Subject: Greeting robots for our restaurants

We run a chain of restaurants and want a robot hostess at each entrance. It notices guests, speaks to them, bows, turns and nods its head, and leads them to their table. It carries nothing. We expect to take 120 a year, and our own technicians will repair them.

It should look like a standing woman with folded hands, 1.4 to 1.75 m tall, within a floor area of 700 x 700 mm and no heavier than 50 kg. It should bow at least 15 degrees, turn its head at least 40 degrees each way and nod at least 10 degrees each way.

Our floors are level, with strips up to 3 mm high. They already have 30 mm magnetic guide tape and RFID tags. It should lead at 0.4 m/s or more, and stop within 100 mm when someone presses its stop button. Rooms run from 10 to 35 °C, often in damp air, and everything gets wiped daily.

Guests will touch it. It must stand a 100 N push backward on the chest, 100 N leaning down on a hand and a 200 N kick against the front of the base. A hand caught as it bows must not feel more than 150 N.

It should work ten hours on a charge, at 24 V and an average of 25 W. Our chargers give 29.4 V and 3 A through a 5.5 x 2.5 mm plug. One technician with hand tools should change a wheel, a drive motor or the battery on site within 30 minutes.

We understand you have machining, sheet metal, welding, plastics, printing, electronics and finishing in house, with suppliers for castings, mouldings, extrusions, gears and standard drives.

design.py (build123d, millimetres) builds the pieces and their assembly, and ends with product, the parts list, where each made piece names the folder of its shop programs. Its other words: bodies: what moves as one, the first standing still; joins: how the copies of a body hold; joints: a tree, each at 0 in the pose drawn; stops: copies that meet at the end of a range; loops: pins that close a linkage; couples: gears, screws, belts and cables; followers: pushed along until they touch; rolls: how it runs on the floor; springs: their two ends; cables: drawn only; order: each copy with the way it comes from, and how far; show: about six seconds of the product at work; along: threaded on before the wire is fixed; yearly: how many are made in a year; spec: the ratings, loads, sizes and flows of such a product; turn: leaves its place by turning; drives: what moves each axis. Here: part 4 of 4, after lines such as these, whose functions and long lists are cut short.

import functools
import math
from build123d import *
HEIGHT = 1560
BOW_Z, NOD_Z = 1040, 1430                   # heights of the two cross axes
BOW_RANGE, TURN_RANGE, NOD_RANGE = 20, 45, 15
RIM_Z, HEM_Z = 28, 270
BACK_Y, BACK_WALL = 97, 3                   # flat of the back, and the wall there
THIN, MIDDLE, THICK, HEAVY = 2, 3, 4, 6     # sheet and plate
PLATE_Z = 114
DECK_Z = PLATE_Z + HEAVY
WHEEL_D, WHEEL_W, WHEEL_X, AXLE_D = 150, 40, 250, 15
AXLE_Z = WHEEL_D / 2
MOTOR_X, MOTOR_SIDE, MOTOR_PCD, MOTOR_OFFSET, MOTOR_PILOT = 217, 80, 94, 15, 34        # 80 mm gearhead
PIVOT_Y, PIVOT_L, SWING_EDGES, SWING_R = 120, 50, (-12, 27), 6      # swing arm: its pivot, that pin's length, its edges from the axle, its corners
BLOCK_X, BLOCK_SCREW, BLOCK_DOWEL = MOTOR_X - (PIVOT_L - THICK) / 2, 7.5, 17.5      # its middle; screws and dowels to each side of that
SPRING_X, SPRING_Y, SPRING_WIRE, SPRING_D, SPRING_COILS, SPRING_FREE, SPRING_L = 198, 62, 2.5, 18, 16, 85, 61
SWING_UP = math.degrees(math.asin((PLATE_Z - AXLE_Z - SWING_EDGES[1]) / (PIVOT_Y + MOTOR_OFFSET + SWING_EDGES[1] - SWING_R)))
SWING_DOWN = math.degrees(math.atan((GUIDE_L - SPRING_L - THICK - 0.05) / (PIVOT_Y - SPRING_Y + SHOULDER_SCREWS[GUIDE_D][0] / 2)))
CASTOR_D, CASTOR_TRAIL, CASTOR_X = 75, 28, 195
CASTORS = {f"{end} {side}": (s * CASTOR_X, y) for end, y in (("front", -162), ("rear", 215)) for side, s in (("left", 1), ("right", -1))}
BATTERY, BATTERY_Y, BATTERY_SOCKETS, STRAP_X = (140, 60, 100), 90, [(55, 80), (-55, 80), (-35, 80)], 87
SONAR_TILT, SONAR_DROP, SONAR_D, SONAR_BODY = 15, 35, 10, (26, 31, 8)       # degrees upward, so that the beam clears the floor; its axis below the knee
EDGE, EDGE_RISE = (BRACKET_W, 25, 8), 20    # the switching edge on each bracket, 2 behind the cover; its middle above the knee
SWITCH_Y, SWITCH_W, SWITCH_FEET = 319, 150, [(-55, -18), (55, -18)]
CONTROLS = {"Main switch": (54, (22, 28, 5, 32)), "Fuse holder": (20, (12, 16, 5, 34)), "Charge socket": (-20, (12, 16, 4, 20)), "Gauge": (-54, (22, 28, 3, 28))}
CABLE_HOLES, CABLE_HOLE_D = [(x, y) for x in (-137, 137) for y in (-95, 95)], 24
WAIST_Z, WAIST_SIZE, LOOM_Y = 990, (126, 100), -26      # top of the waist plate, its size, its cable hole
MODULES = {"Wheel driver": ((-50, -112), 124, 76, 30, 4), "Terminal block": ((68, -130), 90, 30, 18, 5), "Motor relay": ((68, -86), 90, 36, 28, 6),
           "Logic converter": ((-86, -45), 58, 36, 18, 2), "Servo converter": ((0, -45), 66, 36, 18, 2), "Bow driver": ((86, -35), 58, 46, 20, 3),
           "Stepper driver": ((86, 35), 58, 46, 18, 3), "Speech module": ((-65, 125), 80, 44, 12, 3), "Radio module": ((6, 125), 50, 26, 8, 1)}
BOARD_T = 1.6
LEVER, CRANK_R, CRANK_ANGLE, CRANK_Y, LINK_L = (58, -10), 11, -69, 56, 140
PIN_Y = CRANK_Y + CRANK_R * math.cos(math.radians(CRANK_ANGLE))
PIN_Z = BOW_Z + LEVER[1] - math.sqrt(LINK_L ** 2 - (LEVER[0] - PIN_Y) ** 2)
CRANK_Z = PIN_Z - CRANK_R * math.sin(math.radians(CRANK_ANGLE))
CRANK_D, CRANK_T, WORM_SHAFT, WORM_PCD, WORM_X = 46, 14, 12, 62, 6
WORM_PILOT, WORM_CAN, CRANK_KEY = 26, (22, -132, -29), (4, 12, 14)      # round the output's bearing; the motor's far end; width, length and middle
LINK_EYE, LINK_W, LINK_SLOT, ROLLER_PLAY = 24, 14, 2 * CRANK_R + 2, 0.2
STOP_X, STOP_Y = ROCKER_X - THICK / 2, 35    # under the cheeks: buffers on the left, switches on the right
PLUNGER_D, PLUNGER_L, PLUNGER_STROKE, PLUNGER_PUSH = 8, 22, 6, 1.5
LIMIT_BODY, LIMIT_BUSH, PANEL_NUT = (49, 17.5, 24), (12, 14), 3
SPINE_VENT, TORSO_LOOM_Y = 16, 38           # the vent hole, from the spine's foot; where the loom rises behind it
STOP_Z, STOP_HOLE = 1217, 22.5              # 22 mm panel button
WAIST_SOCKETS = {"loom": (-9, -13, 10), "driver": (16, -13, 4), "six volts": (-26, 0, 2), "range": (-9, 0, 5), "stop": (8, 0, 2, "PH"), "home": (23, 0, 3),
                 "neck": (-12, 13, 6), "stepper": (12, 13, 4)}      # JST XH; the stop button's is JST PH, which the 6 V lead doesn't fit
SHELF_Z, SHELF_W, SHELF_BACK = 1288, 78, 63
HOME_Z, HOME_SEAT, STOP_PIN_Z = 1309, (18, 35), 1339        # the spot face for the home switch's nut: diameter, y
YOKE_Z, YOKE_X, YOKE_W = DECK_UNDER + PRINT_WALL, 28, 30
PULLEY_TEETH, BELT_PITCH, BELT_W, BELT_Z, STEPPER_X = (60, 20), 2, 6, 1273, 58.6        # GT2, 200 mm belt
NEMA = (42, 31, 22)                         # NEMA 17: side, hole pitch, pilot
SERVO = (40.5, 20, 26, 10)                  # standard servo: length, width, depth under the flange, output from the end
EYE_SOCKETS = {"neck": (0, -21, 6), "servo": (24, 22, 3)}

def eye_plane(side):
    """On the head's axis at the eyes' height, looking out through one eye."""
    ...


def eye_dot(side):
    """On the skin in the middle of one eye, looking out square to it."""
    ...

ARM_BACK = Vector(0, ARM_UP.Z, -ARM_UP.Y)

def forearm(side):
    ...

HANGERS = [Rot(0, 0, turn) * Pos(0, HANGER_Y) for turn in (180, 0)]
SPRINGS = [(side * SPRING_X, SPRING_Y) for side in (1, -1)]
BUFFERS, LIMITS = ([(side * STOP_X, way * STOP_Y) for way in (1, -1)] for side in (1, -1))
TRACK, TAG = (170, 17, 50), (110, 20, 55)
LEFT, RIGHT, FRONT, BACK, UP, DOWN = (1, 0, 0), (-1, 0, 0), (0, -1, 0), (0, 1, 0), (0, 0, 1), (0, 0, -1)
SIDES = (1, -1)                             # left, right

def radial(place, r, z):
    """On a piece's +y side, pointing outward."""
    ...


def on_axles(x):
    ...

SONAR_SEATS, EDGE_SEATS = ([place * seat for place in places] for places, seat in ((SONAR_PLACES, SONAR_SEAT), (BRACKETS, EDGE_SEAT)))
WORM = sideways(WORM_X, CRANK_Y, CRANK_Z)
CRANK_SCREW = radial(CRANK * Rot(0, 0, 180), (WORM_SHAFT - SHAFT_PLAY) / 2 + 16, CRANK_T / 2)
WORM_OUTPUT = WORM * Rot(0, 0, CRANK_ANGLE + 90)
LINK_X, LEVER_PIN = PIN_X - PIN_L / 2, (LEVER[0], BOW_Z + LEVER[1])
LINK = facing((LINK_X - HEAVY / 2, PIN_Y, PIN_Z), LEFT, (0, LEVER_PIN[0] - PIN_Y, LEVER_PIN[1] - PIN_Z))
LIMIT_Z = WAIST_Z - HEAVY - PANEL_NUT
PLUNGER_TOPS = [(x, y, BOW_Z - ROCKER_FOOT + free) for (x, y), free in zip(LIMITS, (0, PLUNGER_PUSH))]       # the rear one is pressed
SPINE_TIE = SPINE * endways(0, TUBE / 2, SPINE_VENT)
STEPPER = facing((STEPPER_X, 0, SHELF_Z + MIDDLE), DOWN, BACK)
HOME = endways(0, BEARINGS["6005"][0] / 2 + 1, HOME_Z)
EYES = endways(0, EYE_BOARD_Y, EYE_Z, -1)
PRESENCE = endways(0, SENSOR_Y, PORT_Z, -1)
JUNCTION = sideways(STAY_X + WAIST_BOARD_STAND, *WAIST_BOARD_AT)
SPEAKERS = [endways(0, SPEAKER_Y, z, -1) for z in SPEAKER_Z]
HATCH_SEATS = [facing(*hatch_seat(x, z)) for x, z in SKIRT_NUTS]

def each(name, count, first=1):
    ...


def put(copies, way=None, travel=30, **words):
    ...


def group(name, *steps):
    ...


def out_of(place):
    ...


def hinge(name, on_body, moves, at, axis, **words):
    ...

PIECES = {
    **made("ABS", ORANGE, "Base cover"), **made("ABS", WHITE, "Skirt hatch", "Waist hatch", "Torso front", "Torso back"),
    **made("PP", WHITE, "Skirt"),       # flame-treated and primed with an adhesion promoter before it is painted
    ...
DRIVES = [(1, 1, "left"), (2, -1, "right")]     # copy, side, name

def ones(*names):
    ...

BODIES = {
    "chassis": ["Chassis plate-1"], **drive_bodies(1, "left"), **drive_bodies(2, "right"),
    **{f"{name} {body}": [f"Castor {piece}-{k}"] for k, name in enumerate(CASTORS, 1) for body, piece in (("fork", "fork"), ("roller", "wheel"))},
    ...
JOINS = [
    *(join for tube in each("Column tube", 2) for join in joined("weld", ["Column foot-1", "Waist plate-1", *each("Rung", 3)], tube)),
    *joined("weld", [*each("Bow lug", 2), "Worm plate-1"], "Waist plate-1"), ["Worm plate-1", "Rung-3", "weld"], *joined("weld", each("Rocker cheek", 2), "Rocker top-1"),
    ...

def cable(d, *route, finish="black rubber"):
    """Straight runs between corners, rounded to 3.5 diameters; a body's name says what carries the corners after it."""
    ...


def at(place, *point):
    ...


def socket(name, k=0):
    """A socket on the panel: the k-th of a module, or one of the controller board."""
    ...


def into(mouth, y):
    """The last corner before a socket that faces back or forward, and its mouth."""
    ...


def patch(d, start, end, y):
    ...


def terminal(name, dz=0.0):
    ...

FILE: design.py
def grommet(k, dx=0.0, dy=0.0, z=92):
    """From that height up through one of the chassis plate's grommets and the hem."""
    x, y = CABLE_HOLES[k]
    return [(x * share + dx, y * share + dy, high) for share, high in ((1, z), (1, DECK_Z + 30), (0.8, HEM_Z - 20), (0.8, HEM_Z + 30))]


def climb(mouth, y, x, dy=0.0):
    """From a socket on the panel, between the column's tubes and up through the waist plate."""
    return [*into(mouth, y)[::-1], (mouth.X, y, 725), (x, dy - LOOM_Y, 765), (x, dy - LOOM_Y, 806), (x, LOOM_Y + dy, 850), (x, LOOM_Y + dy, WAIST_Z + 15)]


def plug(name, x):
    """The last corner before a socket of the waist board, and its mouth."""
    mouth = at(JUNCTION, *WAIST_SOCKETS[name][:2], BOARD_T)
    return [(x, mouth.Y, mouth.Z), mouth]


def under_stay(name, x, z):
    """Out under the stay's left leg, and up to a socket of the waist board."""
    return [(x, plug(name, x)[1].Y, z), *plug(name, x)]


def loom(d, mouth, y, x, end):
    """Passes in front of the bow shaft, so that a bow slackens it."""
    return cable(d, *climb(mouth, y, x), (x, -16, BOW_Z - 5), "torso", (x, -10, BOW_Z + 35), (x, TORSO_LOOM_Y, BOW_Z + 62), (x, TORSO_LOOM_Y, 1184 - x), *end)


def pack(k, y):
    return into(Vector(BATTERY_SOCKETS[k][0], BATTERY_Y + BATTERY[1] / 2 + 1, DECK_Z + THIN + BATTERY_SOCKETS[k][1]), y)[::-1]


def eye_socket(name):
    return at(EYES, *EYE_SOCKETS[name][:2], 0)


def sonar_lead(k, *corners):
    return cable(3, *(at(SONAR_SEATS[k], 0, SONAR_BODY[1] + rise, -SONAR_BODY[2] / 2) for rise in (-2, 46)), *corners, *into(socket(f"sonar {k + 1}"), 70 + 5 * k))


def edge_end(k, side, out=0.0):
    return at(EDGE_SEATS[k], side * (EDGE[0] / 2 + out), 0, EDGE[2] / 2)


MOTOR_PLUGS = [at(place, -44, -MOTOR_OFFSET, -80) for place in on_axles(MOTOR_X)]
FLOOR_PLUGS = [at(hanger, width / 2 + 6, deep / 2, 60) for hanger, (width, deep, _) in zip(HANGERS, (TRACK, TAG))]
LIMIT_PLUGS = [Vector(x - 20, y, LIMIT_Z - LIMIT_BODY[2]) for x, y in LIMITS]
RED, LOOP_Y = "red rubber", SWITCH_Y - 54
CABLES = [
    cable(3.6, *pack(0, 142), *into(terminal("Fuse holder", 2.5), LOOP_Y), finish=RED),
    cable(3.6, *into(terminal("Fuse holder", -2.5), LOOP_Y)[::-1], *into(terminal("Main switch", -5), LOOP_Y), finish=RED),
    cable(3.6, *into(terminal("Main switch", 5), LOOP_Y)[::-1], (40, 135, 240), (40, 85, 244), (40, 80, 320), *into(socket("Terminal block", 0), 66), finish=RED),
    cable(3.6, *pack(1, 140), (-55, 140, 242), (-55, 85, 242), *into(socket("Terminal block", 1), 66)),
    cable(4, *pack(2, 148), *into(terminal("Charge socket", -2.5), LOOP_Y)),
    cable(2.5, *into(terminal("Charge socket", 2.5), LOOP_Y + 15)[::-1], (-25, 135, 240), (-25, 90, 244), *into(socket("charger"), 90)),
    cable(3, *into(terminal("Gauge"), LOOP_Y)[::-1], (-80, 135, 240), (-80, 85, 244), *into(socket("Terminal block", 4), 66)),
    patch(5, socket("Terminal block", 2), socket("Motor relay", 0), 72), patch(3, socket("Terminal block", 3), socket("Logic converter", 0), 62),
    patch(5, socket("Motor relay", 2), socket("Wheel driver", 1), 78), patch(3, socket("Motor relay", 3), socket("Bow driver", 0), 64),
    patch(3, socket("Motor relay", 4), socket("Stepper driver", 0), 70), patch(3, socket("Motor relay", 5), socket("Servo converter", 0), 84),
    patch(3, socket("Logic converter", 1), socket("supply"), 56), patch(2.5, socket("relay"), socket("Motor relay", 1), 88),
    patch(5, socket("wheels"), socket("Wheel driver", 2), 72), patch(2.5, socket("bow"), socket("Bow driver", 1), 58),
    patch(2.5, socket("stepper"), socket("Stepper driver", 1), 54), patch(3, socket("speech"), socket("Speech module", 0), 48), patch(2.5, socket("radio"), socket("Radio module"), 44),
    cable(6, "left swing arm", MOTOR_PLUGS[0], "chassis", *grommet(2, 0, 4, MOTOR_PLUGS[0].Z), (100, 82, 385), *into(socket("Wheel driver", 0), 82)),
    cable(6, "right swing arm", MOTOR_PLUGS[1], "chassis", *grommet(1, 0, 0, MOTOR_PLUGS[1].Z), (0, 82, 385), *into(socket("Wheel driver", 3), 82)),
    cable(4, FLOOR_PLUGS[0], FLOOR_PLUGS[0] - (20, 0, 0), *grommet(0, 0, 4, 70), (-110, 92, 385), *into(socket("track"), 92)),
    cable(4, FLOOR_PLUGS[1], FLOOR_PLUGS[1] + (40, 0, 0), *grommet(3, 0, -4, 70), (110, 92, 385), *into(socket("tag"), 92)),
    sonar_lead(0, (25, -180, 92), *grommet(2, -4, -3), (112, 70, 385)), sonar_lead(1, (-108, -135, 92), *grommet(0, 4, -3), (-100, 98, 385)),
    sonar_lead(2, (110, -138, 98), *grommet(2, 3, -4, 98), (118, 80, 385)), sonar_lead(3, (30, 260, 92), (105, 140, 92), *grommet(3, -4, 3), (104, 102, 385)),
    *(cable(2.5, edge_end(0, side), edge_end(k, -side)) for k, side in ((1, -1), (2, 1))),
    cable(2.5, edge_end(2, 1), edge_end(2, 1, 14), edge_end(4, -1, 32), edge_end(4, -1)), cable(2.5, edge_end(4, 1), edge_end(6, -1)),
    cable(2.5, edge_end(3, 1), edge_end(3, 1, 20), (-75, 300, 90), (-290, 250, 90), edge_end(7, -1, 32), edge_end(7, -1)), cable(2.5, edge_end(7, 1), edge_end(5, -1)),
    cable(2.5, edge_end(1, -1), edge_end(1, -1, 14), (-160, -222, 100), (-158, -130, 100), *grommet(0, -4, -3, 100), (-116, 84, 385), *into(socket("front edges"), 88)),
    cable(2.5, edge_end(3, -1), edge_end(3, -1, 20), (60, 280, 98), (110, 142, 98), *grommet(3, 3, 4, 98), (96, 106, 385), *into(socket("rear edge"), 84)),
    *(cable(2.5, *into(socket("Speech module", k + 1), 70)[::-1], *into(at(speaker, 0, 0, 26), 70)) for k, speaker in enumerate(SPEAKERS)),
    cable(4, *into(socket("Bow driver", 2), 67)[::-1], (-90, 67, 690), at(WORM, WORM_CAN) - (0, 0, 30), at(WORM, WORM_CAN)),
    cable(2, *into(socket("upright"), 50)[::-1], (LIMIT_PLUGS[0].X, STOP_Y, 780), LIMIT_PLUGS[0]),
    cable(2, *climb(socket("bowed"), 50, -2, -6)[:-1], LIMIT_PLUGS[1] - (0, 0, 40), LIMIT_PLUGS[1]),
    loom(4, socket("Stepper driver", 2), 62, -6, under_stay("driver", 104, 1172)), loom(5, socket("loom"), 58, 0, under_stay("loom", 108, 1166)),
    loom(3, socket("Servo converter", 1), 66, 5.5, under_stay("six volts", 98, 1176)),
    cable(3, "torso", *into(at(STEPPER, NEMA[0] / 2 + 6, 0, -32), 46)[::-1], (98, 54, 1275), *plug("stepper", 98)),
    cable(2.5, "torso", *into(at(HOME, 0, 0, 36), 70)[::-1], (94, 70, 1280), *plug("home", 94)),
    cable(3, "torso", *into(Vector(0, BACK_Y - 42, STOP_Z), 40)[::-1], (40, 46, 1191), *under_stay("stop", 116, 1191)),
    cable(3, "torso", *into(at(PRESENCE, 0, 0, -9), -72)[::-1], (20, -60, 1178), (20, -22, 1178), (116, 8, 1186), *plug("range", 116)),
    cable(4, "torso", *plug("neck", 124)[::-1], (124, 24, 1190), (0, 20, 1190), (0, 0, 1241), "neck", (0, 0, YOKE_Z + 12), (0, -40, YOKE_Z + 13), "head", *into(eye_socket("neck"), -42)),
    cable(2, "neck", *into(Vector(12, -SERVO[1] / 2, NOD_Z + 22), -24)[::-1], "head", *into(eye_socket("servo"), -42)),
]


# ---------------------------------------------------------------- order of assembly
def bearing(kind, k):
    return [f"{kind} bearing outer-{k}", f"{kind} bearing inner-{k}"]


def drive_steps(k, side, name):
    """One swing arm with its gearmotor and wheel is built on the bench, lifted up to its block and pinned there."""
    out, inward = (side, 0, 0), (-side, 0, 0)
    return [group(f"block {k}", put(f"Bearing block-{k}"), put(f"Swing bush-{2 * k - 1}", inward), put(f"Swing bush-{2 * k}", out), put(each("Block dowel", 2, 2 * k - 1), UP)),
            put(f"@block {k}", DOWN), put(each("Block screw", 2, 2 * k - 1), UP),
            group(f"drive {k}", put(f"{name.title()} swing arm-1"), put([f"Gearmotor-{k}", f"Gearmotor shaft-{k}"], inward, 60), put(each("Gearmotor screw", 4, 4 * k - 3), out),
                  put(f"Wheel key-{k}", UP, 10), put([f"Wheel hub-{k}", f"Tyre-{k}"], out, 50), put(f"Axle washer-{k}", out), put(f"Axle screw-{k}", out)),
            put(f"@drive {k}", DOWN, 80), put(f"Swing pin-{k}", inward, 70), put(f"Swing pin nut-{k}", out, 15), put(f"Wheel spring-{k}", inward), put(f"Guide screw-{k}", DOWN, 90)]


def sensor_steps(k, sensor, way):
    return [group(f"floor sensor {k}", put(f"Sensor hanger-{k}"), put(sensor, (0, way, 0)), put(each("Sensor screw", 2, 2 * k - 1), (0, -way, 0))), put(f"@floor sensor {k}", DOWN)]


def sonar_steps(k):
    back = -out_of(SONAR_SEATS[k - 1])
    return [group(f"sonar {k}", put(f"Sonar bracket-{k}"), put(f"Sonar-{k}", back), put(each("Sonar screw", 2, 2 * k - 1), back), put(f"Bumper edge-{k}", out_of(EDGE_SEATS[k - 1]))),
            put(f"@sonar {k}", DOWN)]


def side_edge_steps(k):
    return [group(f"side edge {k}", put(f"Sonar bracket-{k}"), put(f"Bumper edge-{k}", out_of(EDGE_SEATS[k - 1]))), put(f"@side edge {k}", DOWN)]


def arm_steps(k, side, name):
    return [group(f"arm {k}", put(f"{name} arm-1"), put(each("Arm nut", 4, 4 * k - 3), (-side, 0, 0), 15), put(each("Cap insert", 2, 2 * k - 1), ARM_BACK, 15),
                  put(f"{name} hand-1", forearm(side))),
            put(f"@arm {k}", (side, 0, 0), 300), put(each("Arm screw", 4, 4 * k - 3), (-side, 0, 0), 25)]


def both(name, count=1, outward=1, travel=30):
    """The left copies from the left and the right ones from the right, or both from the middle."""
    return [put(each(name, count, 1 + k * count), (side * outward, 0, 0), travel) for k, side in enumerate(SIDES)]


# Screws in tapped metal, set screws and plain nuts are fitted with medium threadlocker.
# For service, drives, castors and floor sensors come out from below, battery and boards through the skirt's hatch, and the bow's motor, crank and switches through the waist hatch.
# With the torso's back off, the stepper slides out backward on its plate. The hem's screws are driven from below, through the chassis plate.
ORDER = [
    group("column", put("Column foot-1"), put(each("Column tube", 2), UP), put([*each("Rung", 3), *each("Sleeve", 4)], FRONT), put("Waist plate-1", UP), put(each("Bow lug", 2), UP), put("Worm plate-1", BACK, 80)),
    put("Chassis plate-1"), put("@column", UP), put(each("Column screw", 4), UP), put(each("Column nut", 4), DOWN),
    put(each("Grommet", 5), UP, 12), put("Column tie-1", BACK, 10), put("Column tie-2", FRONT, 10),
    *drive_steps(*DRIVES[0]), *drive_steps(*DRIVES[1]),
    *(put([f"Castor {part}-{k}" for part in ("plate", "fork", "wheel")], DOWN) for k in range(1, 5)), put(each("Castor screw", 16), DOWN, 15),
    put(each("Skid", 8), DOWN), put(each("Skid screw", 8), UP),
    *sensor_steps(1, "Track sensor-1", -1), *sensor_steps(2, "Tag reader-1", 1), put(each("Hanger screw", 4), DOWN, 10),
    *(step for k in range(1, 5) for step in sonar_steps(k)), *(step for k in range(5, 9) for step in side_edge_steps(k)),
    put(each("Sonar bracket screw", 16), DOWN, 12),
    put("Battery tray-1", UP), put("Battery-1", UP, 40), group("strap", put("Battery strap-1"), put("Battery pad-1", DOWN)), put("@strap", UP, 110),
    put(each("Strap screw", 2), UP),
    put("Switch plate-1", UP), put(each("Switch plate screw", 2), UP), put(ones(*CONTROLS), BACK, 45), put([*each("Large panel nut", 2), *each("Small panel nut", 2)], FRONT, 36),
    put(each("Cover post", 4), UP), put(each("Post screw", 8), UP),
    group("panel", put("Electronics panel-1"), put(each("Standoff", 4), FRONT, 15), put(ones(*MODULES, "Controller board"), BACK), put([*each("Module screw", 18), *each("Board screw", 4)], BACK)),
    put("@panel", BACK), put(each("Panel screw", 4), BACK, 40), put(each("Panel nut", 4), FRONT),

    *(step for k in (1, 2) for step in (group(f"limit {k}", put([f"Limit switch-{k}", f"Plunger-{k}"]), put(f"Small panel nut-{k + 2}", UP)),
                                        put(f"@limit {k}", path=[[0, 0, -21], [-40, 0, 0]]))),
    put(each("Small panel nut", 2, 5), UP),
    put(["Worm motor-1", "Worm shaft-1"], path=[[-6.5, 0, 0], [0, 90, 0]]), put(each("Worm motor screw", 3), LEFT, 14), put("Crank key-1", out_of(radial(WORM_OUTPUT, 0, 0)), 8),
    put("Crank-1", path=[[15, 0, 0], [0, 60, 0]]), put("Crank screw-1", out_of(CRANK_SCREW)),
    put([*each("Buffer", 2), *each("Waist pad", 4)], UP), put(each("Buffer nut", 2), DOWN, 15), put(each("Pad screw", 4), UP),
    group("link", put("Link-1"), put("Link bush-1", LEFT, 15)),
    group("rocker", put("Rocker top-1"), *both("Rocker cheek"), *(put([f"Flange bearing-{k}", f"Flange bearing ring-{k}"], DOWN, 60) for k in (1, 2)),
          *both("Flange screw", 2), *both("Flange nut", 2, -1, 16), put("Link bush-2", RIGHT, 15), put("@link", RIGHT, 15), put("Link pin-2", RIGHT), put("Link pin nut-1", LEFT, 10)),
    put("@rocker", UP, 200), put("Bow shaft-1", LEFT, 120), *both("Shaft collar"), put(each("Shaft screw", 2), UP, 10), put(each("Ring screw", 2), (0, 1, 1), 10), put("Link pin-1", LEFT),

    put("Base cover-1", UP, 1150),
    group("skirt", put("Skirt-1"), put(each("Hem nut", 4), DOWN), *(put(f"Hatch insert-{k}", out_of(seat), 15) for k, seat in enumerate(HATCH_SEATS, 1))),
    put("@skirt", UP, 900), put(each("Hem screw", 4), DOWN, 180),

    group("frame", put("Frame foot-1"), put("Spine-1", UP), put("Shoulder bar-1", UP), put(each("Sleeve", 4, 5), FRONT), *both("Shoulder plate"), *both("Arm dowel", 2),
          put("Spine tie-1", out_of(SPINE_TIE), 10)),
    put("@frame", UP), put(each("Frame screw", 4), UP, 15), *arm_steps(1, 1, "Left"), *arm_steps(2, -1, "Right"),
    # The upper bearing is pressed onto the spindle by its inner ring. The spindle is then pressed into the lower one, whose inner ring stands on a tube with a depth stop.
    group("spindle", put("Spindle-1"), put(bearing("Neck", 2), DOWN, 70), put(["Spindle pin-1", "Home magnet-1"], BACK)),
    group("stepper", put("Stepper plate-1"), put(["Stepper-1", "Stepper shaft-1"], UP, 40), put(each("Stepper screw", 4), DOWN), put("Stepper pulley-1", DOWN),
          put("Stepper pulley screw-1", LEFT)),
    group("neck drive", put("Neck housing-1"), put(bearing("Neck", 1), DOWN), put(each("Stop pin", 2), UP), put("Neck shelf-1", DOWN),
          put(each("Housing screw", 4), DOWN), put("@spindle", UP, 90), put("Neck pulley-1", DOWN), put("Neck pulley screw-1", BACK),
          put("Home switch-1", BACK, 40), put("Home switch nut-1", BACK), put(each("Collar spacer", 2), UP), put(each("Spacer nut", 2), DOWN, 10)),
    put("@neck drive", UP, 60), put(each("Shelf screw", 2), FRONT, 40), put(each("Shelf nut", 2), BACK, 10),
    group("carrier", put("Chest carrier-1"), put(each("Chest insert", 4), BACK, 15), put("Presence sensor-1", path=[[0, 40, 0], [0, 0, -30]]), put(each("Presence screw", 2), BACK, 12)),
    group("chest", put("Torso front-1"), put("Heart border-1", FRONT), put("@carrier", BACK, 160)),
    put("@chest", FRONT, 200), put(each("Lower chest screw", 2), BACK, 15),
    put("@stepper", BACK, 120), put("Belt-1", in_place="wound"), put(each("Slide screw", 2), DOWN, 12),
    group("stay", put("Back stay-1"), put(each("Stay nut", 4), FRONT, 10), put(each("Stay standoff", 4), RIGHT, 12), put("Waist board-1", LEFT), put(each("Waist board screw", 4), LEFT)),
    put("@stay", BACK, 60), put(each("Upper chest screw", 2), BACK, 40),
    group("back", put("Torso back-1"), put("Stop button-1", BACK, 50), put("Large panel nut-3", FRONT, 45)), put("@back", BACK, 120), put(each("Back screw", 4), BACK),
    put("Left cap-1", LEFT, 120), put("Right cap-1", RIGHT, 120), put(each("Cap screw", 4), ARM_BACK, 40),

    put("Collar-1", UP, 80), put(each("Collar screw", 2), UP), put("Neck sleeve-1", UP, 70), put(each("Servo bracket", 2), UP), put(each("Yoke screw", 4), UP),
    put(ones("Servo", "Servo horn"), LEFT), put(each("Servo screw", 4), LEFT, 10),
    group("pivot", put("Pivot block-1"), put("Nod bush-1", RIGHT)), put("@pivot", RIGHT), put(each("Pivot block screw", 4), RIGHT), put("Nod pivot-1", RIGHT),
    put("Head bracket-1", UP, 70), *both("Horn screw", 4, 1, 10), put("Nod stop-1", RIGHT),
    group("visor", put("Visor-1"), *(put(f"Eye {part}-{k}", plane(side).z_dir, 10) for k, side in enumerate(SIDES, 1) for part, plane in (("ring", eye_plane), ("dot", eye_dot)))),
    group("face", put("Face shell-1"), put([*each("Face insert", 4), *each("Head insert", 4)], BACK, 12), put("@visor", FRONT, 60), *both("Ear"),
          put("Eye board-1", BACK, 100), put(each("Eye board screw", 4), BACK, 10)),
    put("@face", FRONT, 130), put(each("Face screw", 4), BACK, 12), put("Head back-1", path=[[0, 18, 0], [0, 0, 180]]), put(each("Head screw", 4), BACK, 40),
    group("hatch", put("Skirt hatch-1"), put("Speaker baffle-1", FRONT), put(each("Speaker", 2), FRONT), put(each("Speaker screw", 8), FRONT)),
    put("@hatch", BACK, 80), put("Waist hatch-1", BACK, 60), *(put(f"Hatch screw-{k}", out_of(seat), 15) for k, seat in enumerate(HATCH_SEATS, 1)),
]

product = {
    "name": "Restaurant greeting robot", "yearly": 120, "pieces": PIECES, "bodies": BODIES, "joins": JOINS,

    "joints": [
        *(hinge(f"{name} swing", "chassis", f"{name} swing arm", (side * BLOCK_X, PIVOT_Y, AXLE_Z), LEFT, range=[-SWING_UP, SWING_DOWN]) for _, side, name in DRIVES),
        *(hinge(f"{name} wheel", f"{name} swing arm", f"{name} wheel", (side * WHEEL_X, 0, AXLE_Z), LEFT) for _, side, name in DRIVES),
        *(hinge(f"{name} swivel", "chassis", f"{name} fork", (x, y, PLATE_Z - 15), UP) for name, (x, y) in CASTORS.items()),
        *(hinge(f"{name} roller", f"{name} fork", f"{name} roller", (x, y + CASTOR_TRAIL, CASTOR_D / 2), LEFT) for name, (x, y) in CASTORS.items()),
        hinge("bow", "chassis", "torso", (0, 0, BOW_Z), LEFT, range=[0, BOW_RANGE]),
        hinge("crank", "chassis", "crank", (WORM_X, CRANK_Y, CRANK_Z), LEFT), hinge("link", "torso", "link roller", (LINK_X, *LEVER_PIN), LEFT),
        {"name": "lost motion", "type": "slide", "on": "link roller", "moves": "link", "at": [LINK_X, *LEVER_PIN], "axis": list(Plane(LINK).x_dir), "range": [0, LINK_SLOT]},
        *({"name": f"{end} plunger", "type": "slide", "on": "chassis", "moves": f"{end} plunger", "at": list(top), "axis": list(UP), "range": travel}
          for end, top, travel in zip(("upright", "bowed"), PLUNGER_TOPS, ([PLUNGER_PUSH - PLUNGER_STROKE, PLUNGER_PUSH], [-PLUNGER_STROKE, 0]))),
        hinge("turn", "torso", "neck", (0, 0, HOME_Z), UP, range=[-TURN_RANGE, TURN_RANGE]), hinge("rotor", "torso", "rotor", (STEPPER_X, 0, SHELF_Z), UP),
        hinge("nod", "neck", "head", (0, 0, NOD_Z), LEFT, range=[-NOD_RANGE, NOD_RANGE]),
    ],
    "stops": [{"joint": f"{name} swing", "at": angle, "between": [f"{name.title()} swing arm-1", stop]}
              for k, _, name in DRIVES for angle, stop in ((-SWING_UP, "Chassis plate-1"), (SWING_DOWN, f"Guide screw-{k}"))],
    "springs": [{"copy": f"Wheel spring-{k}", "from": ["chassis", [*spot, PLATE_Z]], "to": [f"{name} swing arm", [*spot, PLATE_Z - SPRING_L]]} for (k, _, name), spot in zip(DRIVES, SPRINGS)],
    "loops": [{"between": ["link", "crank"], "at": [LINK_X, PIN_Y, PIN_Z], "axis": list(LEFT)}],
    "couples": [{"follows": "rotor", "drive": "turn", "between": ["Stepper pulley-1", "Neck pulley-1"], "belt": "Belt-1"}],
    "followers": [{"joint": "lost motion", "between": ["Link-1", "Link bush-2"], "toward": -1},
                  *({"joint": f"{end} plunger", "between": [f"Plunger-{k}", "Rocker cheek-2"], "toward": 1} for k, end in ((1, "upright"), (2, "bowed")))],
    "rolls": {"along": list(FRONT), "wheels": [["left wheel", "Tyre-1"], ["right wheel", "Tyre-2"], *([f"{name} roller", f"Castor wheel-{k}"] for k, name in enumerate(CASTORS, 1))]},
    "drives": [
        *({"joint": f"{name} wheel", "by": [f"Gearmotor-{k}", f"Gearmotor shaft-{k}"], "rated": 8, "peak": 12, "speed": 360, "brake": True} for k, _, name in DRIVES),
        {"joint": "bow", "by": ["Worm motor-1", "Worm shaft-1"], "rated": 40, "peak": 60, "speed": 12},
        {"joint": "turn", "by": ["Stepper-1", "Stepper shaft-1"], "rated": 0.9, "peak": 1.2, "speed": 45},
        {"joint": "nod", "by": ["Servo-1", "Servo horn-1"], "rated": 1.5, "peak": 3, "speed": 30},
    ],
    # 24 V, 13 A from the pack: battery, 15 A fuse, main switch, terminal block; from there the gauge, the logic converter and the motor relay. The charge socket goes to the pack's own port.
    # 24 V behind the relay: wheel driver (2 x 3.8 A and 2 x 0.3 A for the brakes; phases, Hall sensors and brake in one cable for each gearmotor), bow driver (2.2 A),
    # stepper driver (1.2 A, through the waist board), servo converter.
    # 6 V, 5 A: servo converter, waist board, neck cable, eye board, the servo (2.5 A at stall) and the eye LEDs.
    # 5 V, 3 A: logic converter to the controller board, which feeds and reads the track sensor, tag reader, four sonars, the front, side and rear switching edges, both limit switches,
    # speech module (two speakers), radio module and, through the signal loom and the waist board, the home switch and the chest's range sensor, which also sees table tops.
    # It signals the three drivers and the eye board, and reads back each wheel's speed pulses and current, the wheel driver's alarm and the bow's current.
    # The charge socket's break contact and the stop button lie in series with the relay's coil: a plugged-in charger or the button cuts every drive, the brakes close and the worm holds the bow.
    # Each cable is drawn as one round lead without its cores or its plugs
    "cables": CABLES,
    "order": ORDER,
    "show": [{"move": {"roll": 400}, "seconds": 1.6}, {"move": {"turn": 40}, "seconds": 0.9, "light": True}, {"move": {"turn": 0, "nod": -8}, "seconds": 0.9},
             {"move": {"bow": BOW_RANGE, "nod": NOD_RANGE}, "seconds": 1.7}, {"move": {"bow": 0, "nod": 0}, "seconds": 1.7}],
    "spec": {"grams": 48000, "size": [None, None, HEIGHT], "volts": 24, "watts": 25, "run_hours": 10,
             "loads": [{"on": "Torso front-1", "newtons": 100, "way": list(BACK)}, {"on": "Right hand-1", "newtons": 100, "way": list(DOWN)},
                       {"on": "Base cover-1", "newtons": 200, "way": list(BACK)}]},
}
